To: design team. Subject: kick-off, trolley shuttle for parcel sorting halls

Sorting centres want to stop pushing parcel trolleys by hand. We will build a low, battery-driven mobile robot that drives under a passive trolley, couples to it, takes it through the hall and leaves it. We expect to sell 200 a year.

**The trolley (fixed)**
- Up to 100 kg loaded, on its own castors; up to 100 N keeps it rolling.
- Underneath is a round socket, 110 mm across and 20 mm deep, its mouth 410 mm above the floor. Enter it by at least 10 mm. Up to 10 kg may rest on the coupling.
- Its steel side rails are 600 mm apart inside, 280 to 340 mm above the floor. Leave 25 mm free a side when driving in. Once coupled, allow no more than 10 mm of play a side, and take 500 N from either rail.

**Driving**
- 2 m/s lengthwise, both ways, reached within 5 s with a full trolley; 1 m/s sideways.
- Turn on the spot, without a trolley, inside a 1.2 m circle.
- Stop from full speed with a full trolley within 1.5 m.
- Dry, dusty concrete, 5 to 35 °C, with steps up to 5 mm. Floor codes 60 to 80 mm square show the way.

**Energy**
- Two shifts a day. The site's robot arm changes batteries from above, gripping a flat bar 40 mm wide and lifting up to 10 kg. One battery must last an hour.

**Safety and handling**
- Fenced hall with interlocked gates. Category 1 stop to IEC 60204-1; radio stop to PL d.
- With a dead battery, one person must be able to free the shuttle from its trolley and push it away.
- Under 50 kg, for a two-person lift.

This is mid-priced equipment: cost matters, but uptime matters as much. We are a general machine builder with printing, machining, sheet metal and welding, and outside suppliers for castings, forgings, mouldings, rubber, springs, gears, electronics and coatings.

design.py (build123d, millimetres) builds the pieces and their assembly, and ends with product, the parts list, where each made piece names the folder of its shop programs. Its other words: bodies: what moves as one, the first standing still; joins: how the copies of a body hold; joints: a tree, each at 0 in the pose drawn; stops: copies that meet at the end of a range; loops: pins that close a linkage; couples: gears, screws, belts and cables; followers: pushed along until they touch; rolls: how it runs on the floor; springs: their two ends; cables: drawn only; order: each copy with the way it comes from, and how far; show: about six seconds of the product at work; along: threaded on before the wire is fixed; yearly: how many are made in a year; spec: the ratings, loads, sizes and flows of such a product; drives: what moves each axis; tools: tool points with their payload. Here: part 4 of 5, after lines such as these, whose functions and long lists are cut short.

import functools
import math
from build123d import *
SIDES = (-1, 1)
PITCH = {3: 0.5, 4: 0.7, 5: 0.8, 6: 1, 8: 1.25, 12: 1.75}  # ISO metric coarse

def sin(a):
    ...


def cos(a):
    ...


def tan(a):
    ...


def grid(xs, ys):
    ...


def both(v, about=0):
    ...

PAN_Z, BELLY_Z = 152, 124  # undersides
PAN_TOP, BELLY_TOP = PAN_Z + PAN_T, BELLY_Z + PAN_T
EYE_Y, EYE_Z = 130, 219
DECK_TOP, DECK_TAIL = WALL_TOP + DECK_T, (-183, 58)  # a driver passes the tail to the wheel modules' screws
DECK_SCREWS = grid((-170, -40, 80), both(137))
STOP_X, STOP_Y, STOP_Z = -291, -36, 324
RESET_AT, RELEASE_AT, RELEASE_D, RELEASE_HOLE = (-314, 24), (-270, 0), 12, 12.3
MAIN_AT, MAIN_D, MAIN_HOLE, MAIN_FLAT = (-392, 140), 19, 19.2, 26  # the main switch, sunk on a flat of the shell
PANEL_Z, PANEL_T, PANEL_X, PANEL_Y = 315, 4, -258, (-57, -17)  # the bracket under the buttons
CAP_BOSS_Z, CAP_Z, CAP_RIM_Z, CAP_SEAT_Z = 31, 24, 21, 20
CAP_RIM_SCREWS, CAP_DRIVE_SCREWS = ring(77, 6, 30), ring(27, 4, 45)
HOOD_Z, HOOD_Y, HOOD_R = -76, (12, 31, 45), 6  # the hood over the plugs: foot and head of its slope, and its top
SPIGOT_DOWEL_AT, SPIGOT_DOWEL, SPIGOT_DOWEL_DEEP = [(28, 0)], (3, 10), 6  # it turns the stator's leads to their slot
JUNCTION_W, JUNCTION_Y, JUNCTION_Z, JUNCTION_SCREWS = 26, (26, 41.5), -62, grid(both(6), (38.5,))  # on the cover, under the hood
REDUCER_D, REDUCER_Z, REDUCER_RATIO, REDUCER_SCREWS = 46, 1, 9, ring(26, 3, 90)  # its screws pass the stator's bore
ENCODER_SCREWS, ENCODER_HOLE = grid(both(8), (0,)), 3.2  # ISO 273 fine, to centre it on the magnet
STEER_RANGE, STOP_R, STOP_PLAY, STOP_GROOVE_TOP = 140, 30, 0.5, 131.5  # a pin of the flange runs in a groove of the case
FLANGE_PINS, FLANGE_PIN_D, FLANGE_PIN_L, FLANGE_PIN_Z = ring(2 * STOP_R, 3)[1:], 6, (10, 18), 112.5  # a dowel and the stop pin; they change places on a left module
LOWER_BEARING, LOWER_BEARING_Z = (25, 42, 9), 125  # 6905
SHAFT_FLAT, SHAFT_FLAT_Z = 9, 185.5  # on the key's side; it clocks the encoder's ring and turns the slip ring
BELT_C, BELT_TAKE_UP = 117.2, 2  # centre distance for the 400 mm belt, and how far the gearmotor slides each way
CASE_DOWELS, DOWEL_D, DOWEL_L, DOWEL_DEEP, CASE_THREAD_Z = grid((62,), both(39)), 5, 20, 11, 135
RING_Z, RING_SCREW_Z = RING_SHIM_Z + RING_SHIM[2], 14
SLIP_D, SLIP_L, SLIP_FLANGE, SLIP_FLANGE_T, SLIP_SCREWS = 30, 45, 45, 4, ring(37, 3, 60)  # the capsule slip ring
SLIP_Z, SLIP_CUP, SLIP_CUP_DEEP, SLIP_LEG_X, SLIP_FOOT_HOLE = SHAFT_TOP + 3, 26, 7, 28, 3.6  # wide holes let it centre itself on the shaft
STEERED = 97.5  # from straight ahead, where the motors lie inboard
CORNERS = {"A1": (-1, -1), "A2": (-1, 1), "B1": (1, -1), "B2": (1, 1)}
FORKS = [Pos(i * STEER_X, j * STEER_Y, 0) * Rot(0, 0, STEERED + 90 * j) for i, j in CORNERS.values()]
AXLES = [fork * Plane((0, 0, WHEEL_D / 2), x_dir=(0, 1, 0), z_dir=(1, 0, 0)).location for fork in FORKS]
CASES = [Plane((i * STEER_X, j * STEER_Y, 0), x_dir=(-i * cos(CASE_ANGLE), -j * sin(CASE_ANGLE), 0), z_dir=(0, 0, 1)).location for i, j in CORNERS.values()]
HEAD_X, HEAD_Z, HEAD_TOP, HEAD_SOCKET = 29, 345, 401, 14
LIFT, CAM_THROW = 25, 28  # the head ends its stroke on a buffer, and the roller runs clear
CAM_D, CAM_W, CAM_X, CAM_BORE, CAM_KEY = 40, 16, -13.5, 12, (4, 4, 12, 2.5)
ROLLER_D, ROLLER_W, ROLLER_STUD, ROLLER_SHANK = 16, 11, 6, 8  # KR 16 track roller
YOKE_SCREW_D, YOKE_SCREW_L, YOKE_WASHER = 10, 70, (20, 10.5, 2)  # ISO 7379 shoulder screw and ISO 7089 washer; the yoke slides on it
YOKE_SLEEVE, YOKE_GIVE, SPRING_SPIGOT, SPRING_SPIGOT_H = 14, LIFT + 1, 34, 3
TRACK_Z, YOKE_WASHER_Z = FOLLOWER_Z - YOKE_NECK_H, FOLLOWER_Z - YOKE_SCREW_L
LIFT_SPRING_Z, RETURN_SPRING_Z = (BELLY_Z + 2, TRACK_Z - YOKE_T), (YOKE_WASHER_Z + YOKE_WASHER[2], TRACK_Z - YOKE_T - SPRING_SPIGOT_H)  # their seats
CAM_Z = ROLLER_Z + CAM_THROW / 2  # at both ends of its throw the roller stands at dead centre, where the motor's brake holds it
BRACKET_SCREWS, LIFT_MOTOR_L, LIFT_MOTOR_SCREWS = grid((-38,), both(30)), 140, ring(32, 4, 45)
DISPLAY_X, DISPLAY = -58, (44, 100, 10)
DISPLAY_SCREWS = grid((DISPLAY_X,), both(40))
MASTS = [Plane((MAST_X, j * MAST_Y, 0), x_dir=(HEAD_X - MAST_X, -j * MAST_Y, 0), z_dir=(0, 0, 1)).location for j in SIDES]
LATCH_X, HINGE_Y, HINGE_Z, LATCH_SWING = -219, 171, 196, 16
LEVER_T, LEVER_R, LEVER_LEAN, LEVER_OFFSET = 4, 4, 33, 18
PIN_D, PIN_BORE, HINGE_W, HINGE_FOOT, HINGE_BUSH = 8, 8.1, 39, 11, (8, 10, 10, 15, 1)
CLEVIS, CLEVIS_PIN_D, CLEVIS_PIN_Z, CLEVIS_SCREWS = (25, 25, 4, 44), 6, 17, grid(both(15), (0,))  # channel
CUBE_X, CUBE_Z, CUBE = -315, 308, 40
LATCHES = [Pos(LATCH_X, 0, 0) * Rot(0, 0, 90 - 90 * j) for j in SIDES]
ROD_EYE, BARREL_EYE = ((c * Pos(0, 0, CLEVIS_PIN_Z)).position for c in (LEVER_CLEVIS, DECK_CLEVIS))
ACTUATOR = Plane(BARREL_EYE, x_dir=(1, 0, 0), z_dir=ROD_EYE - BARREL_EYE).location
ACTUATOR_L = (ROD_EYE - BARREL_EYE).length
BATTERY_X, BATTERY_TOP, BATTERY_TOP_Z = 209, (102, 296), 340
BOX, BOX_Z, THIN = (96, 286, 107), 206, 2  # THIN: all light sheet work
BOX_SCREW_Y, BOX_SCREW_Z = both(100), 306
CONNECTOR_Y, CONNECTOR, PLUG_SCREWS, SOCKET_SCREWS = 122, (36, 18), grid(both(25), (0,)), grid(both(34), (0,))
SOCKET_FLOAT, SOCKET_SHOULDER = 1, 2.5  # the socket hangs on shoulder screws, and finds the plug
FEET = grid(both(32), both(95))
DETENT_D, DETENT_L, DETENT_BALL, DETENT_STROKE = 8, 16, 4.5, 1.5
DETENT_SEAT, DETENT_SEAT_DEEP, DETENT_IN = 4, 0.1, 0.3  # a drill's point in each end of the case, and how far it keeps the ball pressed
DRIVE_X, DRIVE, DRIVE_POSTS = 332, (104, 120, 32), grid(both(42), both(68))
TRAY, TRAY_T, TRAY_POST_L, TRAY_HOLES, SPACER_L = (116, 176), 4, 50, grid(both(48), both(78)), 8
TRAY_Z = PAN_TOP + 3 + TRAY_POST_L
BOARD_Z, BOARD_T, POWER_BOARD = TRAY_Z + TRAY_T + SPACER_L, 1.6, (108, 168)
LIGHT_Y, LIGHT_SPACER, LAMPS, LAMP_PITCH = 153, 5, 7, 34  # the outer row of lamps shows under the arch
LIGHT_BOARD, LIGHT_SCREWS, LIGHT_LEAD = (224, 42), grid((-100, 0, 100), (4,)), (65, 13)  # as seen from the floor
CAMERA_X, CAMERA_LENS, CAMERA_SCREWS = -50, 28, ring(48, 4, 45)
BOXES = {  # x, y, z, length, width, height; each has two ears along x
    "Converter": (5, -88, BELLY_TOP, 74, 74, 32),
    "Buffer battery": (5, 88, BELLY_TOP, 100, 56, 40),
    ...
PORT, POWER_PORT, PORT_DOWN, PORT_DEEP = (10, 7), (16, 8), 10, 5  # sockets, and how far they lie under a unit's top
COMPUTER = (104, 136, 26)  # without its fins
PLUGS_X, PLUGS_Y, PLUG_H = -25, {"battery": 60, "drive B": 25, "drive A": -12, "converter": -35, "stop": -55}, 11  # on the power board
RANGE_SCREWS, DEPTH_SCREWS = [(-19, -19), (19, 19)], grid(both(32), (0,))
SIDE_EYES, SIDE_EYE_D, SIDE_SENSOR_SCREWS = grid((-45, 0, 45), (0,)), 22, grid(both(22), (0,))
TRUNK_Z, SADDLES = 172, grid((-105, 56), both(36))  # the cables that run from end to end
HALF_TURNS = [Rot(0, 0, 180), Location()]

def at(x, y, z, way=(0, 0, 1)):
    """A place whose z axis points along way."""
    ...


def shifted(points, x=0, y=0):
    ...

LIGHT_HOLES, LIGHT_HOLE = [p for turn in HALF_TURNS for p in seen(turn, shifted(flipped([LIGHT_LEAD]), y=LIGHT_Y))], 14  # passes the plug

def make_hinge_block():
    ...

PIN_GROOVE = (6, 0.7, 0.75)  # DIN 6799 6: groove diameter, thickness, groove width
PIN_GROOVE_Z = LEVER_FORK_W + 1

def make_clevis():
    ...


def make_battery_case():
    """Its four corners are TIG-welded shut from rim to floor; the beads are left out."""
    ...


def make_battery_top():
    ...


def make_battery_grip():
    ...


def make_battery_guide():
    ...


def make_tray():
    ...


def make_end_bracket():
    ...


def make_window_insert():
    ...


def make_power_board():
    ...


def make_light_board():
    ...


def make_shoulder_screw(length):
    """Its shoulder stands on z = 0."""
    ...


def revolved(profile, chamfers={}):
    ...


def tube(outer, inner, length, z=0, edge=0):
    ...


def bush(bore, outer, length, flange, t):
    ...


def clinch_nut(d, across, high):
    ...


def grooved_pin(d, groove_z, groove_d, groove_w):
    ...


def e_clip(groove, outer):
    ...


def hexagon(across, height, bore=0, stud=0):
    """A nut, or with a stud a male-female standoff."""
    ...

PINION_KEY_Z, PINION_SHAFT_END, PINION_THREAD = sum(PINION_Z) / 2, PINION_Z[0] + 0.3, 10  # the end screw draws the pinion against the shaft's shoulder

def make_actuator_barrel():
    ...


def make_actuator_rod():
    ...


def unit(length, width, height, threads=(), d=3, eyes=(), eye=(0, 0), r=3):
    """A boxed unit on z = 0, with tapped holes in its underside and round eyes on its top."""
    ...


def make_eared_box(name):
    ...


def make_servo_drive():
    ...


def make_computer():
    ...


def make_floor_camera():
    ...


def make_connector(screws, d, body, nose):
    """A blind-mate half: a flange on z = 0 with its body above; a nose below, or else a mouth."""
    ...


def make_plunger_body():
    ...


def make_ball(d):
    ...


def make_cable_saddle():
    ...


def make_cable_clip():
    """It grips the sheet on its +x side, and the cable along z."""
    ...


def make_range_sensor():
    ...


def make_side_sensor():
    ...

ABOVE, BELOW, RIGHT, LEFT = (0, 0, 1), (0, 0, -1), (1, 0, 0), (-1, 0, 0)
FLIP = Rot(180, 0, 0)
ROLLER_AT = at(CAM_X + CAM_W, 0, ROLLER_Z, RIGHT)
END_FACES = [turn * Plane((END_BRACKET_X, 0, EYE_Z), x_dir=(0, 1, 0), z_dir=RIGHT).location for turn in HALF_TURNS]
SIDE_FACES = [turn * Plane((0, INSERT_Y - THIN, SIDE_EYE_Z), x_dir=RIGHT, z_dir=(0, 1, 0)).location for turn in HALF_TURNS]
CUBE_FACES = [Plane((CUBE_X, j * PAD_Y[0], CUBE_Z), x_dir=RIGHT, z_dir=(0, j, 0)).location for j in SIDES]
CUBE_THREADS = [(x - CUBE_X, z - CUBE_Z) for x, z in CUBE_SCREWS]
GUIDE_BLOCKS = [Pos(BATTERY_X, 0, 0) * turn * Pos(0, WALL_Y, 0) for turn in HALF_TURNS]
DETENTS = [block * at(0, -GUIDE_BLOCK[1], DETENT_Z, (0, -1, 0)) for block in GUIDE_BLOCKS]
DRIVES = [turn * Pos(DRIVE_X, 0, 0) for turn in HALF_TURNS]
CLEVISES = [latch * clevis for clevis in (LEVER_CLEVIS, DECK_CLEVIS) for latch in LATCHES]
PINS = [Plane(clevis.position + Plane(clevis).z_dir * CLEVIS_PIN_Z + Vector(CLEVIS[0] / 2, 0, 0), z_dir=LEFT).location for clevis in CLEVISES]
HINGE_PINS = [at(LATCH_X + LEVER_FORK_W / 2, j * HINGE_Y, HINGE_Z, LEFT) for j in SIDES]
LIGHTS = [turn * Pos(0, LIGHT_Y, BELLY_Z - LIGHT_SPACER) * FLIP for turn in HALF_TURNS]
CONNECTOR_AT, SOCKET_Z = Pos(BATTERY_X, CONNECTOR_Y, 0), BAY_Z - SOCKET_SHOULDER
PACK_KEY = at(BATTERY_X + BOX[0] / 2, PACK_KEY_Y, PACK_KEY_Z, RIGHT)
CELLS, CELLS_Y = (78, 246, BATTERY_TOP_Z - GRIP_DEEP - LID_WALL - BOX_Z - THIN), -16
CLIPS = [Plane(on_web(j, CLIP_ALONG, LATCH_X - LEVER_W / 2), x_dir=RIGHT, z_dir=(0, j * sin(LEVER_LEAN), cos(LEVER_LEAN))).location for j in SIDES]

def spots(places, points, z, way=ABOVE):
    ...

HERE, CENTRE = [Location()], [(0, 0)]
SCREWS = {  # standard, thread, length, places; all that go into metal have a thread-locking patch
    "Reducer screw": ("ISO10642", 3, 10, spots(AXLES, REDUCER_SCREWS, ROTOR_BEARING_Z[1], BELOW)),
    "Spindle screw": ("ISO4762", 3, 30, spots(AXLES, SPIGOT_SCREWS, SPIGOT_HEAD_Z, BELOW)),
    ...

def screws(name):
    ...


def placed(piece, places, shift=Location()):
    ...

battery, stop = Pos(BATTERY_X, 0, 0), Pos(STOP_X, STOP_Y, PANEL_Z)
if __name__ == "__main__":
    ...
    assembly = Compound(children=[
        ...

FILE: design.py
        *placed(unit(CUBE + 2, CUBE + 2, 12), CUBE_FACES, Pos(0, 0, 36)),  # Latch sensor face
        *screws("Latch sensor screw"),  # Latch sensor screw
        *placed(make_cable_clip(), CLIPS),  # Cable clip
        *placed(make_hinge_block(), LATCHES),  # Hinge block
        *screws("Hinge foot screw"),  # Hinge foot screw
        *screws("Hinge back screw"),  # Hinge back screw
        *placed(bush(*HINGE_BUSH), [at(LATCH_X + i * HINGE_W / 2, j * HINGE_Y, HINGE_Z, (i, 0, 0)) for j in SIDES for i in SIDES]),  # Hinge bush
        *placed(grooved_pin(PIN_D - 0.03, PIN_GROOVE_Z, PIN_GROOVE[0], 0.9), HINGE_PINS),  # Hinge pin
        *placed(e_clip(PIN_GROOVE[0], 12), HINGE_PINS, Pos(0, 0, PIN_GROOVE_Z + 0.1)),  # Hinge pin clip
        *placed(make_clevis(), CLEVISES),  # Clevis

        *screws("Clevis screw"),  # Clevis screw
        *placed(grooved_pin(CLEVIS_PIN_D - 0.02, CLEVIS[0] + 0.5, 5, 0.75), PINS),  # Clevis pin
        *placed(e_clip(5, 11), PINS, Pos(0, 0, CLEVIS[0] + 0.52)),  # Clevis pin clip
        *placed(make_actuator_barrel(), LATCHES, ACTUATOR),  # Latch actuator
        *placed(make_actuator_rod(), LATCHES, ACTUATOR * Pos(0, 0, ACTUATOR_L)),  # Latch actuator rod
        battery * make_battery_case(),  # Battery case-1
        battery * make_battery_top(),  # Battery top-1
        battery * make_battery_grip(),  # Battery grip-1
        *screws("Grip screw"),  # Grip screw
        *placed(clinch_nut(3, 6.3, 1.5), [at(BATTERY_X + i * (BOX[0] / 2 - THIN), y, BOX_SCREW_Z, (-i, 0, 0)) for i in SIDES for y in BOX_SCREW_Y]),  # Case nut
        *screws("Battery top screw"),  # Battery top screw
        PACK_KEY * Pos(0, 0, -THIN) * FLIP * clinch_nut(4, 7.9, 2),  # Pack key nut-1
        *screws("Pack key screw"),  # Pack key screw
        battery * Pos(0, CELLS_Y, BOX_Z + THIN) * unit(*CELLS),  # Cell block-1
        *placed(revolved([(0, -3), (8.4, -3), (10, 0), (0, 0)]), spots([battery], FEET, BOX_Z)),  # Battery foot
        CONNECTOR_AT * Pos(0, 0, BOX_Z + THIN) * make_connector(PLUG_SCREWS, 3, 20, 0),  # Battery plug-1
        *screws("Plug screw"),  # Plug screw
        CONNECTOR_AT * Pos(0, 0, SOCKET_Z) * FLIP * make_connector(SOCKET_SCREWS, 4, 16, 20.5),  # Bay socket-1
        *placed(make_shoulder_screw(SOCKET_SHOULDER), spots([CONNECTOR_AT], SOCKET_SCREWS, SOCKET_Z)),  # Socket screw
        *placed(make_battery_guide(), GUIDE_BLOCKS),  # Battery guide
        *screws("Battery guide screw"),  # Battery guide screw
        *placed(make_plunger_body(), DETENTS),  # Detent body
        *placed(make_ball(DETENT_BALL), DETENTS, Pos(0, 0, DETENT_STROKE - DETENT_IN - DETENT_BALL / 2)),  # Detent ball
        *placed(make_servo_drive(), DRIVES, Pos(0, 0, PAN_TOP)),  # Servo drive
        *placed(hexagon(7, TRAY_POST_L, 4, 8), spots(DRIVES, DRIVE_POSTS, TRAY_Z - TRAY_POST_L)),  # Tray post
        *placed(make_tray(), DRIVES, Pos(0, 0, TRAY_Z)),  # Tray
        *screws("Tray screw"),  # Tray screw
        *placed(hexagon(5.5, SPACER_L, 3, 6), spots(DRIVES, TRAY_HOLES, BOARD_Z - SPACER_L)),  # Board spacer
        DRIVES[0] * Pos(0, 0, BOARD_Z) * make_computer(),  # Computer-1
        DRIVES[1] * Pos(0, 0, BOARD_Z) * make_power_board(),  # Power board-1
        *screws("Board screw"),  # Board screw
        *placed(make_light_board(), LIGHTS),  # Light board
        *placed(tube(6, 3.2, LIGHT_SPACER), spots(LIGHTS, LIGHT_SCREWS, -LIGHT_SPACER)),  # Light spacer
        *screws("Light screw"),  # Light screw
        *placed(bush(10, LIGHT_HOLE + 0.6, 6.5, 18, 1.5), spots(HERE, LIGHT_HOLES, BELLY_TOP)),  # Pan bush
        Pos(CAMERA_X, 0, BELLY_TOP) * make_floor_camera(),  # Floor camera-1
        *screws("Camera screw"),  # Camera screw
        Pos(*BOXES["Converter"][:3]) * make_eared_box("Converter"),  # Converter-1
        Pos(*BOXES["Buffer battery"][:3]) * make_eared_box("Buffer battery"),  # Buffer battery-1
        Pos(*BOXES["Safety relay"][:3]) * make_eared_box("Safety relay"),  # Safety relay-1
        Pos(*BOXES["Motor module"][:3]) * make_eared_box("Motor module"),  # Motor module-1
        Pos(*BOXES["Stop receiver"][:3]) * make_eared_box("Stop receiver"),  # Stop receiver-1
        *screws("Box screw"),  # Box screw
        *placed(make_cable_saddle(), [Pos(x, y, BELLY_TOP) for x, y in SADDLES]),  # Cable saddle
        *placed(make_end_bracket(), HALF_TURNS),  # End bracket
        *screws("End bracket screw"),  # End bracket screw
        *placed(make_range_sensor(), [face * Pos(y, 0, 0) for face in END_FACES for y in both(EYE_Y)]),  # Range sensor
        *placed(unit(90, 25, 17, DEPTH_SCREWS, eyes=grid((-30, 0, 30), (0,)), eye=(16, 2), r=10), END_FACES),  # Depth camera
        *screws("End sensor screw"),  # End sensor screw
        *placed(make_window_insert(), HALF_TURNS),  # Window insert
        *screws("Insert screw"),  # Insert screw
        *placed(make_side_sensor(), SIDE_FACES),  # Side sensor
        *screws("Side sensor screw"),  # Side sensor screw
    ])


# ---------------------------------------------------------------- product


def of(name, k, count=1):
    """The copies of a piece that belong to the k-th unit, when each unit has count of them."""
    return [f"{name}-{k * count + n + 1}" for n in range(count)]


def one(name, k):
    return f"{name}-{k + 1}"


def made(folder, material, finish, **more):
    return {"folder": folder, "material": material, "finish": finish, **more}


def bought(name, material, finish, grams, *threads, **more):
    return {"bought": name, "material": material, "finish": finish, "grams": grams, **({"threads": [t for group in threads for t in group]} if threads else {}), **more}


def threads(points, d, z0, z1, male=False, pitch=None):
    return [{"male": male, "d": d, "pitch": pitch or PITCH[d], "from": [x, y, z0], "to": [x, y, z1]} for x, y in points]


def cross_thread(z, r0, r1):
    return [{"male": False, "d": 4, "pitch": PITCH[4], "from": [r0, 0, z], "to": [r1, 0, z]}]


SHEET, BAR, STEEL, ACETAL = "aluminium 5052-H32", "aluminium 6061-T6", "mild steel S235", "acetal (POM)"
BLUE, BLACK, CREAM = "#1c3a8a paint", "black paint", "#e9e2b8 plastic"
WHEEL_MOTOR = "frameless brushless motor 50 x 14, 48 V, 0.42 N m, 1.2 N m peak, 3800 rpm"
REDUCER = "planetary reducer 46 x 19, 9:1, flange output with lip seal, 4 N m, 10 N m peak"
BRAKE = "thin spring-applied brake 0.4 N m, 48 x 14, 85 J a stop, 24 V to open and 7 V to hold"
GEARMOTOR = "flat brushless gear motor 45 mm, 48 V, 100 rpm, 2.2 N m, 4.5 N m peak, Hall sensors, keyed 10 mm shaft"
RING_ENCODER = "absolute ring encoder with reader, 51 mm, D-shaped bore 20 x 19, 18 bit, 5 V"
SLIP_RING = "capsule slip ring 30 x 45 with flange and D-shaped cup 20 x 19, gold contacts, 3 x 15 A and 8 x 2 A, 60 V, leads with keyed plugs"
LIFT_MOTOR = "DC gear motor 42 x 140 with encoder and spring-applied brake, 24 V, 100:1, 60 rpm, 5 N m, keyed 12 mm shaft for 360 N across"
ROLLER = "stud-type track roller KR 16, 16 x 11, M6, sealed"
LINEAR = "electric linear actuator 24 V, 400 N, 35 mm/s, stroke 25, self-locking to 1500 N, position feedback"
STOP = "emergency stop button 22 mm, 40 mm flat head, twist release, 2 NC"
RESET = "flush push button 22 mm, compact, 24 V, 1 NO"
RELEASE = "panel push button 12 mm, high head, 24 V, 1 NO"
MAIN = "panel push button 19 mm, latching, raised, 2 poles, 5 A"
CUBE_SENSOR = "inductive sensor 40 x 40, 24 V, range 20"
PLUNGER = "ball plunger M8 x 16, slot, steel, 15 to 30 N, with a thread-locking patch"

PIECES = {
    "Pan": made("pan", SHEET, BLUE),
    "Near side wall": made("side_wall_near", SHEET, BLUE),
    "Far side wall": made("side_wall_far", SHEET, BLUE),
    "Arch": made("arch", SHEET, BLUE),
    "Battery bay": made("battery_bay", SHEET, BLUE),
    "Deck": made("deck", SHEET, "aluminium"),
    "Shell": made("shell", "ABS", "#f1efe8 plastic"),
    "Shell block": made("shell_block", "ABS", "white plastic"),
    "Carrier": made("carrier", BAR, "#908f8a paint"),
    "Carrier cover": made("carrier_cover", SHEET, "#4a4946 paint"),
    "Spindle": made("spindle", BAR, "aluminium"),
    "Rotor shaft": made("rotor_shaft", "stainless steel 303", "stainless steel"),
    "Wheel hub": made("wheel_hub", BAR, "aluminium"),
    "Bearing spacer": made("bearing_spacer", BAR, "aluminium"),
    "Tyre": made("tyre", "TPU", "#6d6d66 rubber"),
    "Hub cap": made("hub_cap", BAR, "aluminium"),
    "Fork plate": made("fork_plate", STEEL, "zinc steel"),
    "Steering shaft": made("steering_shaft", "steel C45", "blackened steel"),
    "Steering case": made("steering_case", BAR, "light grey anodised aluminium"),
    "Steering lid": made("steering_lid", BAR, "light grey anodised aluminium"),
    "Head": made("head", ACETAL, "black plastic"),
    "Post": made("post", "stainless steel 303", "stainless steel"),
    "Post guide": made("post_guide", BAR, "aluminium"),
    "Head cover": made("head_cover", SHEET, BLACK),
    "Follower": made("follower", "steel C45", "blackened steel"),
    "Yoke": made("yoke", "steel C45", "blackened steel"),
    "Stop bracket": made("stop_bracket", SHEET, "white paint"),
    "Lift bracket": made("lift_bracket", STEEL, "zinc steel"),
    "Cam": made("cam", "steel C45", "blackened steel"),
    "Sensor mast": made("mast", SHEET, BLACK),
    "Near latch lever": made("lever_near", STEEL, "zinc steel"),
    "Far latch lever": made("lever_far", STEEL, "zinc steel"),
    "Near latch block": made("latch_block_near", ACETAL, CREAM),
    "Far latch block": made("latch_block_far", ACETAL, CREAM),
    "Hinge block": made("hinge_block", BAR, "aluminium"),
    "Clevis": made("clevis", "aluminium 6063-T6", "aluminium"),
    "Battery case": made("battery_case", SHEET, "aluminium"),
    "Battery top": made("battery_top", "PC-ABS V0", "#2b2b2b plastic"),
    "Battery grip": made("battery_grip", SHEET, "#55565a paint"),
    "Battery guide": made("battery_guide", ACETAL, "black plastic"),
    "Tray": made("tray", SHEET, "aluminium"),
    "End bracket": made("end_bracket", SHEET, BLACK),
    "Window insert": made("window_insert", SHEET, "aluminium"),
    "Latch fence": made("latch_fence", ACETAL, CREAM),
    "Slip ring bracket": made("slip_ring_bracket", SHEET, "aluminium"),
    "Switch bracket": made("switch_bracket", SHEET, "aluminium"),
    "Spring cap": made("spring_cap", BAR, "aluminium"),
    "Lift spring": made("lift_spring", "spring steel", "blackened spring steel"),
    "Return spring": made("return_spring", "spring steel", "blackened spring steel"),
    "Power board": made("power_board", "FR4", "green"),
    "Light board": made("light_board", "FR4", "white"),
    "Head buffer": made("head_buffer", "rubber NR", "black rubber"),
    **{name: {"bought": f"{standard} M{d}x{length}"} for name, (standard, d, length, _) in SCREWS.items()},
    "Head screw": {"bought": "ISO10642 M8x55", "finish": "blackened steel"},
    "Trolley sensor screw": {"bought": "ISO7380 M3x8", "finish": "blackened steel"},
    "Fence screw": {"bought": "ISO7380 M4x12", "finish": "stainless steel"},
    "Clinch nut": {"bought": "CLINCH M5"},
    "Case nut": {"bought": "CLINCH M3"},
    "Pack key nut": {"bought": "CLINCH M4"},
    "Shell insert": {"bought": "INSERT M5x8"},
    "Case dowel": {"bought": f"ISO2338 {DOWEL_D}x{DOWEL_L}"},
    "Spindle dowel": {"bought": f"ISO2338 {SPIGOT_DOWEL[0]}x{SPIGOT_DOWEL[1]}"},
    "Flange dowel": {"bought": f"ISO2338 {FLANGE_PIN_D}x{FLANGE_PIN_L[0]}"},
    "Steering stop pin": {"bought": f"ISO2338 {FLANGE_PIN_D}x{FLANGE_PIN_L[1]}"},
    "Encoder magnet": bought("encoder magnet 4 x 2, N35H, magnetised across its diameter", "neodymium", "nickel", 0.19),
    "Battery foot": {"bought": "FOOT 10x3"},
    "Hinge pin clip": {"bought": "DIN6799 6"},
    "Clevis pin clip": {"bought": "DIN6799 5"},
    "End switch nut": {"bought": "ISO4035 M8x1"},
    "Yoke washer": {"bought": "ISO7089 M10"},
    **{f"{name} bearing {side}": {"bought": f"BEARING {number}"} for name, number in (("Rotor", 688), ("Upper", 6804)) for side in ("inner", "outer")},
    "Lower bearing inner": bought("ball bearing 6905-2RS, 25 x 42 x 9", "bearing steel", "steel", 14),
    "Lower bearing outer": bought("ball bearing 6905-2RS, 25 x 42 x 9", "bearing steel", "steel", 28),
    "Wheel bearing inner": bought("ball bearing 6811-2RS, 55 x 72 x 9", "bearing steel", "steel", 33),
    "Wheel bearing outer": bought("ball bearing 6811-2RS, 55 x 72 x 9", "bearing steel", "steel", 48),
    "Wheel circlip": bought("shaft circlip DIN 471 55 x 2, groove 52 x 2.15", "spring steel", "blackened spring steel", 11, flexible=True),
    "Steering circlip": bought("shaft circlip DIN 471 20 x 1.2, groove 19 x 1.3", "spring steel", "blackened spring steel", 1.3, flexible=True),
    "Wave washer": bought("wave washer for a 16 mm bearing, 15.8 x 13, 15 N", "spring steel", "blackened spring steel", 0.1, flexible=True),  # drawn as a flat ring 0.2 into its seat
    "Ring shim": bought("shim ring 20 x 28 x 2, steel, DIN 988", "steel strip, cold rolled", "steel", 4.7),
    "Slip ring stator": bought(SLIP_RING, "pbt", "black plastic", 45, threads(SLIP_SCREWS, 3, SLIP_Z, SLIP_Z + SLIP_FLANGE_T)),
    "Slip ring rotor": bought(SLIP_RING, "pbt with brass rings", "black plastic", 25),
    "Lead junction": bought("connector block with three keyed sockets and tails, 3 x 15 A, 2 x 2 A and 6 x 2 A", "pbt", "black plastic", 7, threads(JUNCTION_SCREWS, 3, HOOD_Z, HOOD_Z + 6)),
    "Follower screw": bought(f"shoulder screw {YOKE_SCREW_D} x {YOKE_SCREW_L}, M8, ISO 7379, 12.9, with a thread-locking patch", "alloy steel 12.9", "blackened steel", 58, threads(CENTRE, 8, -2.8, -13, True)),
    "Pan bush": bought("push-in cable bush for a 14 mm hole, bore 10", "TPE", "black rubber", 0.7),
    "Cable saddle": bought("cable saddle on a 37 mm pillar, M4 stud", "pa6", "white plastic", 4, threads(CENTRE, 4, -0.5, -4.5, True)),
    "Cable clip": bought("edge clip for 4 mm sheet, with cable tie", "pa6", "black plastic", 1.5),
    "Pulley key": bought("parallel key DIN 6885 A 8 x 7 x 20", "steel C45", "steel", 8),
    "Pinion key": bought("parallel key DIN 6885 A 3 x 3 x 12", "steel C45", "steel", 0.8),
    "Cam key": bought("parallel key DIN 6885 A 4 x 4 x 12", "steel C45", "steel", 1.4),
    "Pinion washer": bought("large washer ISO 7093 M4, 4.3 x 12 x 1", "steel", "zinc steel", 0.8),
    "Cap drive screw": bought("low-head shoulder screw 5 x 5, M4, with a thread-locking patch", "stainless steel", "stainless steel", 2.2, threads(CENTRE, 4, 0, -5, True)),
    "Socket screw": bought("low-head shoulder screw 5 x 2.5, M4, with a thread-locking patch", "stainless steel", "stainless steel", 1.8, threads(CENTRE, 4, 0, -5, True)),
    "Wheel stator": bought(WHEEL_MOTOR, "laminated silicon steel", "copper", 114),
    "Wheel rotor": bought(WHEEL_MOTOR, "steel ring with neodymium magnets", "nickel", 49),
    "Reducer housing": bought(REDUCER, "steel", "steel", 140, threads(REDUCER_SCREWS, 3, REDUCER_Z, REDUCER_Z + 6)),
    "Reducer sun": bought(REDUCER, "steel", "steel", 7),
    "Reducer output": bought(REDUCER, "steel", "steel", 60, threads(CAP_DRIVE_SCREWS, 4, CAP_SEAT_Z, CAP_SEAT_Z - 7.5)),
    "Brake body": bought(BRAKE, STEEL, "zinc steel", 135),
    "Brake disc": bought(BRAKE, "steel hub with linings", "black linings", 14),
    "Wheel encoder": bought("on-axis magnetic encoder module 24 mm, 5 V, 14 bit", "pbt", "black plastic", 4, threads(ENCODER_SCREWS, 3, 0, 4)),
    "Steering pulley": bought("timing pulley HTD 5M, 48 teeth, 9 mm belt, bore 25, keyway, one flange", "aluminium 6061", "aluminium", 135),
    "Steering pinion": bought("timing pulley HTD 5M, 16 teeth, 9 mm belt, bore 10, keyway, two flanges", "steel C45", "blackened steel", 38),
    "Steering belt": bought("timing belt round-tooth 5 mm, 9 wide, endless, 400 long, 80 teeth", "rubber", "black rubber", 14, flexible=True),  # teeth drawn with straight flanks
    "Steering gearmotor": bought(GEARMOTOR, "steel and aluminium", BLACK, 300),
    "Steering gearmotor shaft": bought(GEARMOTOR, "steel C45", "steel", 16, threads(CENTRE, 4, PINION_SHAFT_END, PINION_SHAFT_END + PINION_THREAD)),
    "Steering encoder ring": bought(RING_ENCODER, STEEL, "blackened steel", 168, cross_thread(RING_SCREW_Z, 16.5, SHAFT_FLAT)),
    "Steering encoder reader": bought(RING_ENCODER, "zinc die casting", "zinc", 32),
    "Post bush": bought("flanged plain bush 25 x 28 x 16.5, flange 35, plastic", "filled pa6 with solid lubricant", "dark grey plastic", 3.7),
    "Hinge bush": bought("flanged plain bush 8 x 10 x 10, flange 15, plastic", "filled pa6 with solid lubricant", "dark grey plastic", 0.6),
    "Wiper ring": bought("rod wiper 25 x 35 x 5.5", "rubber NBR", "black rubber", 3),  # drawn free; fitted, it is squeezed by 12%
    "Lift motor": bought(LIFT_MOTOR, "steel and zinc", "grey zinc steel", 780, threads(LIFT_MOTOR_SCREWS, 4, 0, 8)),
    "Lift motor shaft": bought(LIFT_MOTOR, "steel C45", "steel", 26),
    "Cam roller stud": bought(ROLLER, "bearing steel", "steel", 10, threads(CENTRE, ROLLER_STUD, -ROLLER_SHANK, -CAM_W, True)),  # fitted with thread locker
    "Cam roller": bought(ROLLER, "bearing steel", "steel", 11),
    "End switch": bought("inductive switch M8 x 1, 24 V, range 2", "stainless steel", "stainless steel", 10, threads(CENTRE, 8, 0, 26, True, 1)),
    "Latch actuator": bought(LINEAR, "aluminium and steel", BLACK, 260),
    "Latch actuator rod": bought(LINEAR, "stainless steel", "stainless steel", 60),
    "Hinge pin": bought("clevis pin 8 x 54 with groove for a DIN 6799 clip", "steel", "zinc steel", 23),
    "Clevis pin": bought("clevis pin 6 x 28 with groove for a DIN 6799 clip", "steel", "zinc steel", 8),
    "Latch sensor body": bought(CUBE_SENSOR, "pbt", "black plastic", 90, threads(CUBE_THREADS, 4, 0, 7)),
    "Latch sensor face": bought(CUBE_SENSOR, "pa12", "#e0b030 plastic", 30),
    "Trolley sensor": bought("photoelectric sensor 30 x 28 x 13, lens on its end, background suppression at 100 mm, 24 V", "pbt", CREAM, 16, threads(ENCODER_SCREWS, 3, 0, 6)),
    "Status display": bought("status display 100 x 44, 24 V 1 W", "pc", "#77736f plastic", 55, threads(shifted(DISPLAY_SCREWS, -DISPLAY_X), 3, 0, 7)),
    "Stop button body": bought(STOP, "pa6", "black plastic", 14, threads(CENTRE, 22, -13, -0.5, True, 1.5)),
    "Stop button head": bought(STOP, "pa6", "red plastic", 14),
    "Stop button nut": bought(STOP, "pa6", "grey plastic", 4, threads(CENTRE, 22, -PANEL_T - 6, -PANEL_T, pitch=1.5)),
    "Stop button contacts": bought(STOP, "pa6", "grey plastic", 28),
    "Reset button": bought(RESET, "pa6", "dark grey plastic", 18, threads(CENTRE, 22, -13, -0.5, True, 1.5)),
    "Reset button nut": bought(RESET, "pa6", "grey plastic", 2, threads(CENTRE, 22, -PANEL_T - 6, -PANEL_T, pitch=1.5)),
    "Release button": bought(RELEASE, "brass", "dark grey metal", 10, threads(CENTRE, RELEASE_D, -12, -0.5, True, 0.75)),
    "Release button nut": bought(RELEASE, "brass", "nickel", 2, threads(CENTRE, RELEASE_D, 0, 3, pitch=0.75)),
    "Main switch": bought(MAIN, "brass", "dark grey metal", 25, threads(CENTRE, MAIN_D, -16, -0.5, True, 1)),
    "Main switch nut": bought(MAIN, "brass", "nickel", 3.5, threads(CENTRE, MAIN_D, 0, 3, pitch=1)),
    "Cell block": bought("lithium-ion battery 13S4P 48 V 12 Ah, 60 A, 80 A peak, with protection board, enable input, 70 A fuse and thermistor", "cells in a pc frame", "blue plastic", 3200),
    "Battery plug": bought("blind-mate battery connector, female, 2 x 75 A and 4 signal", "pbt", "black plastic", 35, threads(PLUG_SCREWS, 3, 0, 6)),
    "Bay socket": bought("blind-mate battery connector, male, floating mount, 2 x 75 A and 4 signal", "pbt", "black plastic", 45, threads(SOCKET_SCREWS, 4, 0, 6)),
    "Detent body": bought(PLUNGER, "mild steel", "blackened steel", 4.8, threads(CENTRE, DETENT_D, -DETENT_L, 0, True)),
    "Detent ball": bought(PLUNGER, "hardened steel", "hardened steel", 0.37),
    "Servo drive": bought("four-axis brushless servo drive 48 V, 15 A peak an axis, quick-stop input, two-channel safe torque off, brake chopper with resistor, two overexciting brake outputs fed from their own 24 V input, CAN", "aluminium", BLACK, 560),
    "Computer": bought("fanless computer 24 V 15 W with CAN, gyro and Wi-Fi radio", "aluminium", "dark grey paint", 650),
    "Converter": bought("DC-DC converter 48 V to 24 V, 240 W", "aluminium", "aluminium", 300),
    "Buffer battery": bought("buffer battery LiFePO4 24 V 1.5 Ah, with charger, remote on/off, protection and thermistor", "abs", "black plastic", 400),
    "Safety relay": bought("configurable two-channel safety relay 24 V 2 W, with instant and safely delayed outputs, watchdog, feedback loop, 12 inputs and force-guided 6 A contacts", "pa6", "yellow plastic", 130),
    "Motor module": bought("three-channel DC motor driver 24 V, 8 A a channel, with safe enable, 16 inputs, 4 outputs and CAN", "aluminium", "grey paint", 220),
    "Stop receiver": bought("safe radio stop receiver 24 V 1.5 W, PL d, two channels that open within 0.1 s of losing the signal, built-in aerial", "pc", "yellow plastic", 90),
    "Floor camera": bought("global-shutter code camera 24 V 3 W, with lens and window", "aluminium", BLACK, 110, threads(CAMERA_SCREWS, 3, 0, 7)),
    "Range sensor": bought("time-of-flight range sensor 50 x 50, 24 V 2 W", "pc", "black plastic", 55, threads(RANGE_SCREWS, 3, 0, 7)),
    "Depth camera": bought("stereo depth camera 90 x 25, 24 V 3 W", "aluminium", "dark grey paint", 70, threads(DEPTH_SCREWS, 3, 0, 7)),
    "Side sensor": bought("three-eyed ultrasonic and optical docking sensor, 24 V 2 W", "pbt", "black plastic", 130, threads(SIDE_SENSOR_SCREWS, 3, 0, -7)),
    "Light spacer": bought("round spacer 3.2 x 6 x 5", "aluminium", "aluminium", 0.3),
    "Tray post": bought("hexagon pillar M4 x 50, male-female", "brass", "brass", 18, threads(CENTRE, 4, -1, -8, True), threads(CENTRE, 4, TRAY_POST_L, TRAY_POST_L - 8)),
    "Board spacer": bought("hexagon pillar M3 x 8, male-female", "brass", "brass", 1.7, threads(CENTRE, 3, -0.7, -6, True), threads(CENTRE, 3, SPACER_L, SPACER_L - 7)),
}

BODIES, JOINTS, STOPS, COUPLES, LOOPS, DRIVEN = {"frame": ["Pan-1"]}, [], [], [], [], []
JOINS = [
    *[[wall, other, "weld"] for wall in ("Near side wall-1", "Far side wall-1") for other in ("Pan-1", "Battery bay-1")],  # TIG, stitched
    *[[arch, "Pan-1", "weld"] for arch in of("Arch", 0, 2)],
    *[[one("Clinch nut", k), "Far side wall-1" if y > 0 else "Near side wall-1", "press"] for k, (_, y) in enumerate(DECK_SCREWS)],
    *[[block, "Shell-1", "glue"] for block in of("Shell block", 0, 8)],
    *[[one("Shell insert", k), one("Shell block", k), "press"] for k in range(8)],  # knurled and melted in
    *[[bush_copy, "Post guide-1", "press"] for bush_copy in of("Post bush", 0, 2)],  # bushes and bearings are sold oversize and drawn at their nominal size
    *[[bush_copy, one("Hinge block", k), "press"] for k in range(2) for bush_copy in of("Hinge bush", k, 2)],
    *[[foot, "Battery case-1", "glue"] for foot in of("Battery foot", 0, 4)],
    *[[nut, "Battery case-1", "press"] for nut in [*of("Case nut", 0, 4), "Pack key nut-1"]],
    *[[bush_copy, "Pan-1", "press"] for bush_copy in of("Pan bush", 0, 2)],
    ["Cell block-1", "Battery case-1", "glue"],
    ["Head buffer-1", "Follower-1", "glue"],
]


def members(k, counts):
    return [copy for name, count in counts.items() for copy in of(name, k, count)]


def xyz(place, *point):
    return [round(v, 3) for v in (place * Pos(*point)).position]


for k, corner in enumerate(CORNERS):
    fork, wheel, rotor, pinion = (f"{name} {corner}" for name in ("fork", "wheel", "rotor", "pinion"))
    BODIES[fork] = members(k, {
        "Steering shaft": 1, "Fork plate": 1, "Flange screw": 4, "Carrier screw": 4, "Lower bearing inner": 1, "Upper bearing inner": 1, "Steering circlip": 1, "Pulley key": 1,
        "Steering pulley": 1, "Steering encoder ring": 1, "Ring set screw": 1, "Carrier": 1, "Carrier cover": 1, "Cover screw": 3, "Spindle": 1, "Wheel stator": 1,
        "Rotor bearing outer": 2, "Reducer housing": 1, "Reducer screw": 3, "Brake body": 1, "Brake screw": 3, "Wheel encoder": 1, "Encoder screw": 2, "Wheel bearing inner": 2,
        "Bearing spacer": 1, "Wheel circlip": 1, "Wave washer": 1, "Spindle dowel": 1, "Spindle screw": 4, "Flange dowel": 1, "Steering stop pin": 1,
        "Lead junction": 1, "Junction screw": 2, "Ring shim": 1, "Slip ring rotor": 1})
    BODIES[wheel] = members(k, {"Wheel hub": 1, "Tyre": 1, "Hub cap": 1, "Cap rim screw": 6, "Cap drive screw": 4, "Wheel bearing outer": 2, "Reducer output": 1})
    BODIES[rotor] = members(k, {"Rotor shaft": 1, "Wheel rotor": 1, "Rotor bearing inner": 2, "Reducer sun": 1, "Brake disc": 1, "Encoder magnet": 1})
    BODIES[pinion] = members(k, {"Steering gearmotor shaft": 1, "Steering pinion": 1, "Pinion key": 1, "Pinion washer": 1, "Pinion screw": 1})
    axle = xyz(AXLES[k], 0, 0, 0)
    JOINTS += [
        {"name": f"steer {corner}", "type": "hinge", "on": "frame", "moves": fork, "at": xyz(FORKS[k], 0, 0, LOWER_BEARING_Z), "axis": ABOVE, "range": both(STEER_RANGE, -STEERED)},
        {"name": wheel, "type": "hinge", "on": fork, "moves": wheel, "at": axle, "axis": [sin(STEERED), -cos(STEERED), 0]},
        {"name": rotor, "type": "hinge", "on": fork, "moves": rotor, "at": axle, "axis": [sin(STEERED), -cos(STEERED), 0]},
        {"name": pinion, "type": "hinge", "on": "frame", "moves": pinion, "at": xyz(CASES[k], BELT_C, 0, PAN_Z), "axis": ABOVE},
    ]
    STOPS += [{"joint": f"steer {corner}", "at": end, "between": [one("Steering stop pin", k), one("Steering case", k)]} for end in both(STEER_RANGE, -STEERED)]
    COUPLES += [
        {"follows": rotor, "drive": wheel, "ratio": REDUCER_RATIO, "between": [one("Reducer sun", k), one("Reducer output", k)], "unit": True},
        {"follows": pinion, "drive": f"steer {corner}", "between": [one("Steering pinion", k), one("Steering pulley", k)], "belt": one("Steering belt", k)},
    ]
    DRIVEN += [
        {"joint": f"steer {corner}", "by": [one("Steering gearmotor", k), one("Steering gearmotor shaft", k)], "rated": 6, "peak": 12, "speed": 180},
        {"joint": wheel, "by": [one("Wheel stator", k), one("Wheel rotor", k)], "rated": 3.4, "peak": 9, "speed": 2100, "brake": True},
    ]
    JOINS += [[one(a, k), one(b, k), how] for a, b, how in (
        ("Spindle dowel", "Carrier", "press"), ("Wheel stator", "Spindle", "glue"), ("Wheel rotor", "Rotor shaft", "glue"), ("Encoder magnet", "Rotor shaft", "glue"), ("Tyre", "Wheel hub", "overmould"),
        ("Lower bearing inner", "Steering shaft", "press"), ("Lower bearing outer", "Steering case", "press"), ("Steering pulley", "Steering shaft", "glue"),
        ("Flange dowel", "Steering shaft", "press"), ("Steering stop pin", "Steering shaft", "press"))]  # glue: retaining compound; the pulley is keyed as well
    JOINS += [[copy, one(seat, k), "press"] for name, seat in (("Rotor bearing inner", "Rotor shaft"), ("Wheel bearing outer", "Wheel hub"), ("Case dowel", "Steering case")) for copy in of(name, k, 2)]

SIDE_NAMES = ("near", "far")
for k, (side, j) in enumerate(zip(SIDE_NAMES, SIDES)):
    lever, barrel, rod, ball = (f"{side} {name}" for name in ("latch", "actuator", "rod", "detent"))
    BODIES[lever] = [f"{side.title()} latch lever-1", f"{side.title()} latch block-1", *members(k, {
        "Latch block screw": 2, "Latch fence": 1, "Fence screw": 2, "Latch sensor body": 1, "Latch sensor face": 1, "Latch sensor screw": 2, "Clevis": 1, "Clevis screw": 2, "Clevis pin": 1, "Clevis pin clip": 1, "Cable clip": 1,
        "Hinge pin": 1, "Hinge pin clip": 1})]  # the pins float in both eyes, and are counted to one body
    JOINS += [[one("Cable clip", k), BODIES[lever][0], "clamp"]]
    BODIES[barrel], BODIES[rod], BODIES[ball] = [one("Latch actuator", k)], [one("Latch actuator rod", k)], [one("Detent ball", k)]
    line = Plane(LATCHES[k] * ACTUATOR)
    JOINTS += [
        {"name": lever, "type": "hinge", "on": "frame", "moves": lever, "at": [LATCH_X, j * HINGE_Y, HINGE_Z], "axis": [j, 0, 0], "range": [0, LATCH_SWING],
         "holds_by": [one("Latch actuator", k), one("Latch actuator rod", k)]},
        {"name": barrel, "type": "hinge", "on": "frame", "moves": barrel, "at": list(line.origin), "axis": RIGHT},
        {"name": rod, "type": "slide", "on": barrel, "moves": rod, "at": list(line.origin), "axis": list(line.z_dir), "range": [-22, 3]},
        {"name": ball, "type": "slide", "on": "frame", "moves": ball, "at": xyz(DETENTS[k], 0, 0, 0), "axis": [0, j, 0], "range": [-DETENT_IN, DETENT_STROKE - DETENT_IN]},
    ]
    LOOPS += [{"between": [rod, lever], "at": xyz(LATCHES[k], *ROD_EYE), "axis": RIGHT}]
    DRIVEN += [{"joint": lever, "by": [one("Latch actuator", k), one("Latch actuator rod", k)], "rated": 22, "peak": 22, "speed": 31}]  # 400 N and 35 mm/s on an arm of 57 to 63

BODIES["head"] = ["Post-1", "Head-1", "Head screw-1", "Follower-1", "Head buffer-1", "Follower screw-1", "Yoke washer-1", "Return spring-1"]
BODIES["yoke"] = ["Yoke-1"]
BODIES["cam"] = ["Lift motor shaft-1", "Cam-1", "Cam key-1", "Cam set screw-1", "Cam roller stud-1"]
BODIES["roller"] = ["Cam roller-1"]
BODIES["battery"] = members(0, {"Battery case": 1, "Case nut": 4, "Battery top": 1, "Battery grip": 1, "Grip screw": 2, "Battery top screw": 4, "Cell block": 1, "Battery foot": 4, "Battery plug": 1, "Plug screw": 2,
                              "Pack key nut": 1, "Pack key screw": 1})
BODIES["stop button"] = ["Stop button head-1"]
JOINTS += [
    {"name": "lift cam", "type": "hinge", "on": "frame", "moves": "cam", "at": [CAM_X, 0, CAM_Z], "axis": RIGHT},
    {"name": "roller", "type": "hinge", "on": "cam", "moves": "roller", "at": xyz(ROLLER_AT, 0, 0, 0), "axis": RIGHT},
    {"name": "head lift", "type": "slide", "on": "frame", "moves": "head", "at": [HEAD_X, 0, DECK_TOP], "axis": ABOVE, "range": [0, LIFT]},
    {"name": "yoke", "type": "slide", "on": "head", "moves": "yoke", "at": [HEAD_X, 0, TRACK_Z], "axis": BELOW, "range": [0, YOKE_GIVE], "after": {"lift cam": 180}},
    {"name": "battery", "type": "slide", "on": "frame", "moves": "battery", "at": [BATTERY_X, 0, BOX_Z], "axis": ABOVE, "range": [0, 150], "comes_out": True},
    {"name": "stop button", "type": "slide", "on": "frame", "moves": "stop button", "at": [STOP_X, STOP_Y, PANEL_Z], "axis": BELOW, "range": [0, 5]},
]
STOPS += [{"joint": "head lift", "at": LIFT, "between": ["Head buffer-1", "Post bush-1"]}]
STOPS += [{"joint": "yoke", "at": 0, "between": ["Yoke-1", "Follower-1"]}, {"joint": "yoke", "at": YOKE_GIVE, "between": ["Yoke-1", "Yoke washer-1"]}]
SPRINGS = [{"copy": f"{name}-1", "from": [body, [HEAD_X, 0, low]], "to": ["yoke", [HEAD_X, 0, top]]} for name, body, (low, top) in (("Lift spring", "frame", LIFT_SPRING_Z), ("Return spring", "head", RETURN_SPRING_Z))]
FOLLOWERS = [{"joint": "head lift", "between": ["Yoke-1", "Cam roller-1"], "toward": 1}]
FOLLOWERS += [{"joint": f"{side} detent", "between": [one("Detent ball", k), "Battery case-1"], "toward": -1} for k, side in enumerate(SIDE_NAMES)]
DRIVEN += [{"joint": "lift cam", "by": ["Lift motor-1", "Lift motor shaft-1"], "rated": 5, "peak": 5, "speed": 300, "brake": True}]


def put(copies, way=None, travel=None, **more):
    copies = [copies] if isinstance(copies, str) else copies
    return {"put": copies, **({"from": [round(v, 4) + 0.0 for v in way], "travel": travel} if way else {}), **more}


def group(name, *steps):
    return {"group": name, "steps": list(steps)}


def bearing(name, n):
    return [f"{name} bearing inner-{n + 1}", f"{name} bearing outer-{n + 1}"]

def module_steps(k, corner):
    """One wheel module, built on the bench."""
    a = lambda name: one(name, k)
    rotor, wheel, carrier, cover, drive, motor, case, slip = (f"{name} {corner}" for name in ("rotor set", "wheel set", "carrier set", "cover set", "wheel drive", "gearmotor set", "case set", "slip ring set"))
    front, inboard = Plane(FORKS[k]).x_dir, Plane(CASES[k]).x_dir
    back = -front
    return [
        group(rotor, put(a("Rotor shaft")), put(a("Wheel rotor"), front, 40), put(bearing("Rotor", 2 * k), back, 25), put(bearing("Rotor", 2 * k + 1), front, 20), put(a("Encoder magnet"), back, 5)),
        group(wheel, put(a("Wheel hub")), put(a("Tyre"), in_place="poured"), put(bearing("Wheel", 2 * k), back, 12), put(a("Bearing spacer"), front, 28), put(bearing("Wheel", 2 * k + 1), front, 16)),
        group(carrier, put(a("Carrier")), put([a("Wave washer"), a("Spindle dowel")], front, 20)),
        group(cover, put(a("Carrier cover")), put(a("Wheel encoder"), front, 10), put(of("Encoder screw", k, 2), back, 28), put(a("Lead junction"), front, 28), put(of("Junction screw", k, 2), back, 10)),
        group(drive, put(a("Spindle")), put([a("Reducer housing"), a("Reducer sun"), a("Reducer output")], front, 22), put(of("Reducer screw", k, 3), back, 40),
              put(a("Wheel stator"), back, 28), put("@" + rotor, back, 45), put("@" + carrier, back, 36), put(of("Spindle screw", k, 4), back, 55), put([a("Brake body"), a("Brake disc")], back, 45),
              put(of("Brake screw", k, 3), back, 50), put("@" + wheel, front, 45),
              put(a("Wheel circlip"), front, 10), put(a("Hub cap"), front, 10), put(of("Cap drive screw", k, 4), front, 24), put(of("Cap rim screw", k, 6), front, 26)),
        group(motor, put([a("Steering gearmotor"), a("Steering gearmotor shaft")]), put(a("Pinion key"), inboard, 25), put(a("Steering pinion"), BELOW, 20), put(a("Pinion washer"), BELOW, 5),
              put(a("Pinion screw"), BELOW, 14), put(a("Steering belt"), path=[list(inboard * 22), [0, 0, -20]])),
        group(case, put(a("Steering case")), put(bearing("Lower", k), BELOW, 18), put(of("Case dowel", k, 2), ABOVE, 20)),
        group(slip, put(a("Slip ring bracket")), put([a("Slip ring stator"), a("Slip ring rotor")], ABOVE, 14), put(of("Slip ring screw", k, 3), BELOW, 28)),
        group(f"module {corner}", put(a("Steering shaft")), put([a("Flange dowel"), a("Steering stop pin")], BELOW, 16), put(a("Fork plate"), BELOW, 8), put(of("Flange screw", k, 4), BELOW, 14),
              put("@" + drive, BELOW, 10), put(of("Carrier screw", k, 4), ABOVE, 115), put("@" + case, ABOVE, 97),  # a sleeve presses on the lower bearing's inner ring
              put(a("Pulley key"), path=[list(front * 5), [0, 0, 77]]), put(a("Steering pulley"), ABOVE, 82), put("@" + motor, ABOVE, 87), put(of("Gearmotor screw", k, 2), ABOVE, 72),
              put(a("Steering lid"), ABOVE, 69), put(bearing("Upper", k), ABOVE, 39), put(a("Steering circlip"), ABOVE, 32), put(a("Ring shim"), ABOVE, 30), put(a("Steering encoder ring"), ABOVE, 29),
              put(a("Ring set screw"), path=[list(front * 14), [0, 0, 18]]), put(a("Steering encoder reader"), ABOVE, 32),
              put("@" + slip, ABOVE, 22), put(of("Reader screw", k, 2), ABOVE, 86),  # its three plugs go first, one by one, down the shaft and through the duct
              put("@" + cover, back, 28), put(of("Cover screw", k, 3), back, 32)),  # they are plugged into the junction before the cover shuts
    ]


def side_steps(k, side, j):
    """What is built on the bench for one flank and one end."""
    a, out, along = (lambda name: one(name, k)), (0, j, 0), (j, 0, 0)
    inward, facing = (0, -j, 0), Plane(MASTS[k]).x_dir
    return [
        group(f"{side} hinge", put(a("Hinge block")), put(one("Hinge bush", 2 * k), LEFT, 12), put(one("Hinge bush", 2 * k + 1), RIGHT, 12)),
        group(f"{side} lever", put(f"{side.title()} latch lever-1"), put(f"{side.title()} latch block-1", out, 10), put(of("Latch block screw", k, 2), inward, 25),
              put(a("Latch fence"), ABOVE, 5), put(of("Fence screw", k, 2), ABOVE, 18),
              put([a("Latch sensor body"), a("Latch sensor face")], out, 55), put(of("Latch sensor screw", k, 2), inward, 15), put(a("Cable clip"), LEFT, 14),
              put(a("Clevis"), Plane(CLEVISES[k]).z_dir, 30), put(of("Clevis screw", k, 2), Plane(CLEVISES[k]).z_dir, 35)),
        group(f"{side} window", put(a("Window insert")), put(a("Side sensor"), inward, 25), put(of("Side sensor screw", k, 2), out, 12)),
        group(f"{side} mast", put(a("Sensor mast")), put(a("Trolley sensor"), facing, 36), put(of("Trolley sensor screw", k, 2), -facing, 12)),
        group(f"end sensors {k + 1}", put(a("End bracket")), put([*of("Range sensor", k, 2), a("Depth camera")], along, 10), put(of("End sensor screw", k, 6), (-j, 0, 0), 35)),
    ]


ORDER = [
    *[group(f"{side} wall", put(f"{side.title()} side wall-1"), put(of("Clinch nut", 0, 6)[k::2], BELOW, 155)) for k, side in enumerate(SIDE_NAMES)],
    put("Pan-1"), put(["@near wall", "@far wall"], ABOVE, 160), put("Battery bay-1", ABOVE, 90), put("Arch-1", (0, -1, 0), 10), put("Arch-2", (0, 1, 0), 10),
    *[step for k, (side, j) in enumerate(zip(SIDE_NAMES, SIDES)) for step in side_steps(k, side, j)],
    put("Bay socket-1", path=[[0, 0, -22], [110, 0, 0], [0, 0, 130]]), put(of("Socket screw", 0, 2), ABOVE, 100),
    *[step for k, (side, j) in enumerate(zip(SIDE_NAMES, SIDES)) for step in (
        put(f"@{side} hinge", ABOVE, 140), put(of("Hinge foot screw", k, 2), ABOVE, 140), put(one("Hinge back screw", k), path=[[0, -16 * j, 0], [0, 0, 120]]),
        put(one("Battery guide", k), ABOVE, 90), put(of("Battery guide screw", k, 2), (0, j, 0), 55),
        put(f"@{side} window", path=[[0, 0, 4], [0, 55 * j, 0]]), put(of("Insert screw", k, 2), ABOVE, 170))],
    *[step for k, corner in enumerate(CORNERS) for step in (*module_steps(k, corner), put(f"@module {corner}", BELOW, 145))],
    put(of("Module screw", 0, 16), ABOVE, 165),
    put(of("Pan bush", 0, 2), path=[[0, 0, 25]]), put(of("Light spacer", 0, 6), BELOW, 10), put(of("Light board", 0, 2), BELOW, 10), put(of("Light screw", 0, 6), BELOW, 14),
    put(["Floor camera-1", "Converter-1", "Buffer battery-1"], ABOVE, 175), put(of("Camera screw", 0, 4), BELOW, 16),
    put([*of("Box screw", 0, 4), *of("Cable saddle", 0, 4)], ABOVE, 185),
    group("guide", put("Post guide-1"), put("Post bush-1", BELOW, 20), put("Post bush-2", ABOVE, 26), put("Wiper ring-1", ABOVE, 10)),
    group("cam", put("Cam-1"), put(["Cam roller stud-1", "Cam roller-1"], RIGHT, 18)),
    group("lift drive", put("Lift bracket-1"), put(["Lift motor-1", "Lift motor shaft-1"], LEFT, 60), put(of("Lift motor screw", 0, 4), RIGHT, 40), put("Cam key-1", ABOVE, 70), put("@cam", RIGHT, 18),
          put("Cam set screw-1", ABOVE, 68), put(of("End switch", 0, 2), RIGHT, 60), put(of("End switch nut", 0, 4)[::2], RIGHT, 35), put(of("End switch nut", 0, 4)[1::2], LEFT, 130)),
    group("display", put("Head cover-1"), put("Status display-1", ABOVE, 10), put(of("Display screw", 0, 2), BELOW, 66)),
    group("buttons", put("Stop bracket-1"), put(["Stop button body-1", "Stop button head-1"], ABOVE, 20), put("Stop button nut-1", BELOW, 45), put("Stop button contacts-1", BELOW, 35),
          put(["Reset button-1", "Release button-1"], ABOVE, 70), put(["Reset button nut-1", "Release button nut-1"], BELOW, 50)),
    group("follower", put("Follower-1"), put("Head buffer-1", ABOVE, 10)),
    group("deck", put("Deck-1"), put("@lift drive", BELOW, 10), put(of("Bracket screw", 0, 2), ABOVE, 14), put("@follower", path=[[35, 0, 0], [0, 0, -30]]),
          put("@guide", ABOVE, 50), put(of("Guide screw", 0, 4), ABOVE, 65), put("Post-1", ABOVE, 150), put("Yoke-1", BELOW, 30), put("Return spring-1", BELOW, 30), put("Yoke washer-1", BELOW, 10), put("Follower screw-1", BELOW, 88),
          put(of("Clevis", 1, 2), BELOW, 100), put(of("Clevis screw", 1, 4), BELOW, 110),
          *[put([one("Latch actuator", k), one("Latch actuator rod", k)], BELOW, 100) for k in range(2)],
          put(of("Clevis pin", 1, 2), path=[[32, 0, 0], [0, 0, -90]]), put(of("Clevis pin clip", 1, 2), BELOW, 90),
          put(["Safety relay-1", "Motor module-1", "Stop receiver-1"], ABOVE, 80), put(of("Box screw", 0, 10)[4:], ABOVE, 85),
          put(["@near mast", "@far mast"], ABOVE, 85), put(of("Mast screw", 0, 4), ABOVE, 105), put("@display", ABOVE, 100), put(of("Head cover screw", 0, 3), ABOVE, 50), put(of("Leg screw", 0, 2), ABOVE, 105)),
    put("@deck", ABOVE, 170), put(of("Deck screw", 0, 6), ABOVE, 110),
    put("Lift spring-1", BELOW, 70), put("Spring cap-1", BELOW, 15), put(of("Spring cap screw", 0, 3), BELOW, 14),  # with the cam turned up, a hand presses the cap home
    *[put(f"@{side} lever", (0, j * cos(LEVER_LEAN), -sin(LEVER_LEAN) / 4), 60) for side, j in zip(SIDE_NAMES, SIDES)],
    put(of("Hinge pin", 0, 2), path=[[57, 0, 0], [0, 0, 190]]), put(of("Hinge pin clip", 0, 2), ABOVE, 20),
    put(of("Clevis pin", 0, 2), path=[[32, 0, 0], [0, 0, 130]]), put(of("Clevis pin clip", 0, 2), ABOVE, 130),
    put(["@end sensors 1", "@end sensors 2", *of("Servo drive", 0, 2)], ABOVE, 230), put([*of("End bracket screw", 0, 6), *of("Tray post", 0, 8)], ABOVE, 230),
    put(of("Tray", 0, 2), ABOVE, 175), put([*of("Tray screw", 0, 8), *of("Board spacer", 0, 8)], ABOVE, 180), put(["Computer-1", "Power board-1"], ABOVE, 165), put(of("Board screw", 0, 8), ABOVE, 165),
    group("main switch", put("Switch bracket-1"), put("Main switch-1", ABOVE, 35), put("Main switch nut-1", BELOW, 160)),
    put("@main switch", ABOVE, 230), put(of("Switch bracket screw", 0, 2), ABOVE, 230),
    put("@buttons", path=[[0, 0, -3], [-30, 0, 0], [0, 0, 110]]), put(of("Panel screw", 0, 2), ABOVE, 110),
    group("battery lid", put("Battery top-1"), put("Battery grip-1", ABOVE, 10), put(of("Grip screw", 0, 2), BELOW, 42)),
    group("battery", put("Battery case-1"), *[put(of("Case nut", k, 2), path=[[-5 * i, 0, 0], [0, 0, 15]]) for k, i in enumerate(SIDES)],
          put("Pack key nut-1", path=[[-8, 0, 0], [0, 0, 80]]), put("Pack key screw-1", RIGHT, 12), put("Battery plug-1", ABOVE, 110), put(of("Plug screw", 0, 2), BELOW, 12), put("Cell block-1", ABOVE, 110), put("@battery lid", ABOVE, 20),
          put(of("Battery top screw", 0, 2), LEFT, 16), put(of("Battery top screw", 1, 2), RIGHT, 16), put(of("Battery foot", 0, 4), BELOW, 5)),
    put("@battery", ABOVE, 180),
    *[put([one("Detent body", k), one("Detent ball", k)], (0, j, 0), 60) for k, j in enumerate(SIDES)],
    *[group(f"shell block {k + 1}", put(one("Shell block", k)), put(one("Shell insert", k), BELOW, 12)) for k in range(8)],
    group("shell", put("Shell-1"), put([f"@shell block {k + 1}" for k in range(8)], BELOW, 55)),
    put("@shell", ABOVE, 255), put(of("Shell screw", 0, 8), BELOW, 165), put("Head-1", ABOVE, 40), put("Head screw-1", ABOVE, 60),
]


def cable(d, finish, *corners):
    """A cable along straight runs, bent round each corner. A body's name among the corners holds for those after it."""
    body, run = "frame", []
    for corner in corners:
        if isinstance(corner, str):
            body = corner
        else:
            run.append((body, Vector(*corner)))
    ways = [(b - a).normalized() for (_, a), (_, b) in zip(run, run[1:])]
    through = [(*run[0], ways[0])]
    for (body, corner), a, b in zip(run[1:], ways, ways[1:]):
        lead = max(3.3 * d * tan(a.get_angle(b) / 2), d)
        through += [(body, corner - a * lead, a), (body, corner + b * lead, b)]
    through.append((*run[-1], ways[-1]))
    return {"d": d, "finish": finish, "through": [[body, [round(v, 2) for v in point], [round(v, 3) for v in way]] for body, point, way in through]}


def port(name, way, along=0, end=0):
    """The floor of a socket on the face of a unit that looks along way; end picks servo drive A (-1) or B (1)."""
    x, y, z, length, width, height = {**BOXES, "Servo drive": (end * DRIVE_X, 0, PAN_TOP, *DRIVE), "Computer": (-DRIVE_X, 0, BOARD_Z, *COMPUTER)}[name]
    i, j = way[:2]
    return Vector(x + (i * (length / 2 - PORT_DEEP) if i else along), y + (j * (width / 2 - PORT_DEEP) if j else along), z + height - PORT_DOWN)


def into(name, way, along, lead, end=0):
    """The last two corners of a cable that comes straight into a socket."""
    point = port(name, way, along, end)
    return [point + Vector(way) * lead, point]


def out_of(*socket, **which):
    return into(*socket, **which)[::-1]


def from_board(plug, down_to, aside=0):
    """Up from a plug on the power board, and down between its tray and the battery bay."""
    x, y = DRIVE_X + PLUGS_X, PLUGS_Y[plug] + aside
    return [(x, y, PLUG_TOP), (x, y, OVER_BOARD_Z), (RISER_X, y, OVER_BOARD_Z), (RISER_X, y, down_to)]


def in_pack(d, finish, x):
    """From the cell block's protection board down to the pack's plug."""
    return cable(d, finish, "battery", (x, CELLS_Y + CELLS[1] / 2, 270), (x, CONNECTOR_Y + 6, 270), (x, CONNECTOR_Y + 6, BOX_Z + THIN + 20))


def from_bay(d, y, over, x, to_y):
    """From the bay's socket up behind the bay, and down on a plug of the power board."""
    riser, z = RISER_X + 1.5, SOCKET_Z - 11.5
    return cable(d, POWER if d > 5 else SAFETY, (BATTERY_X + CONNECTOR[0] / 2 + 3, y, z), (riser, y, z), (riser, y, over), (DRIVE_X + x, to_y, over), (DRIVE_X + x, to_y, PLUG_TOP))
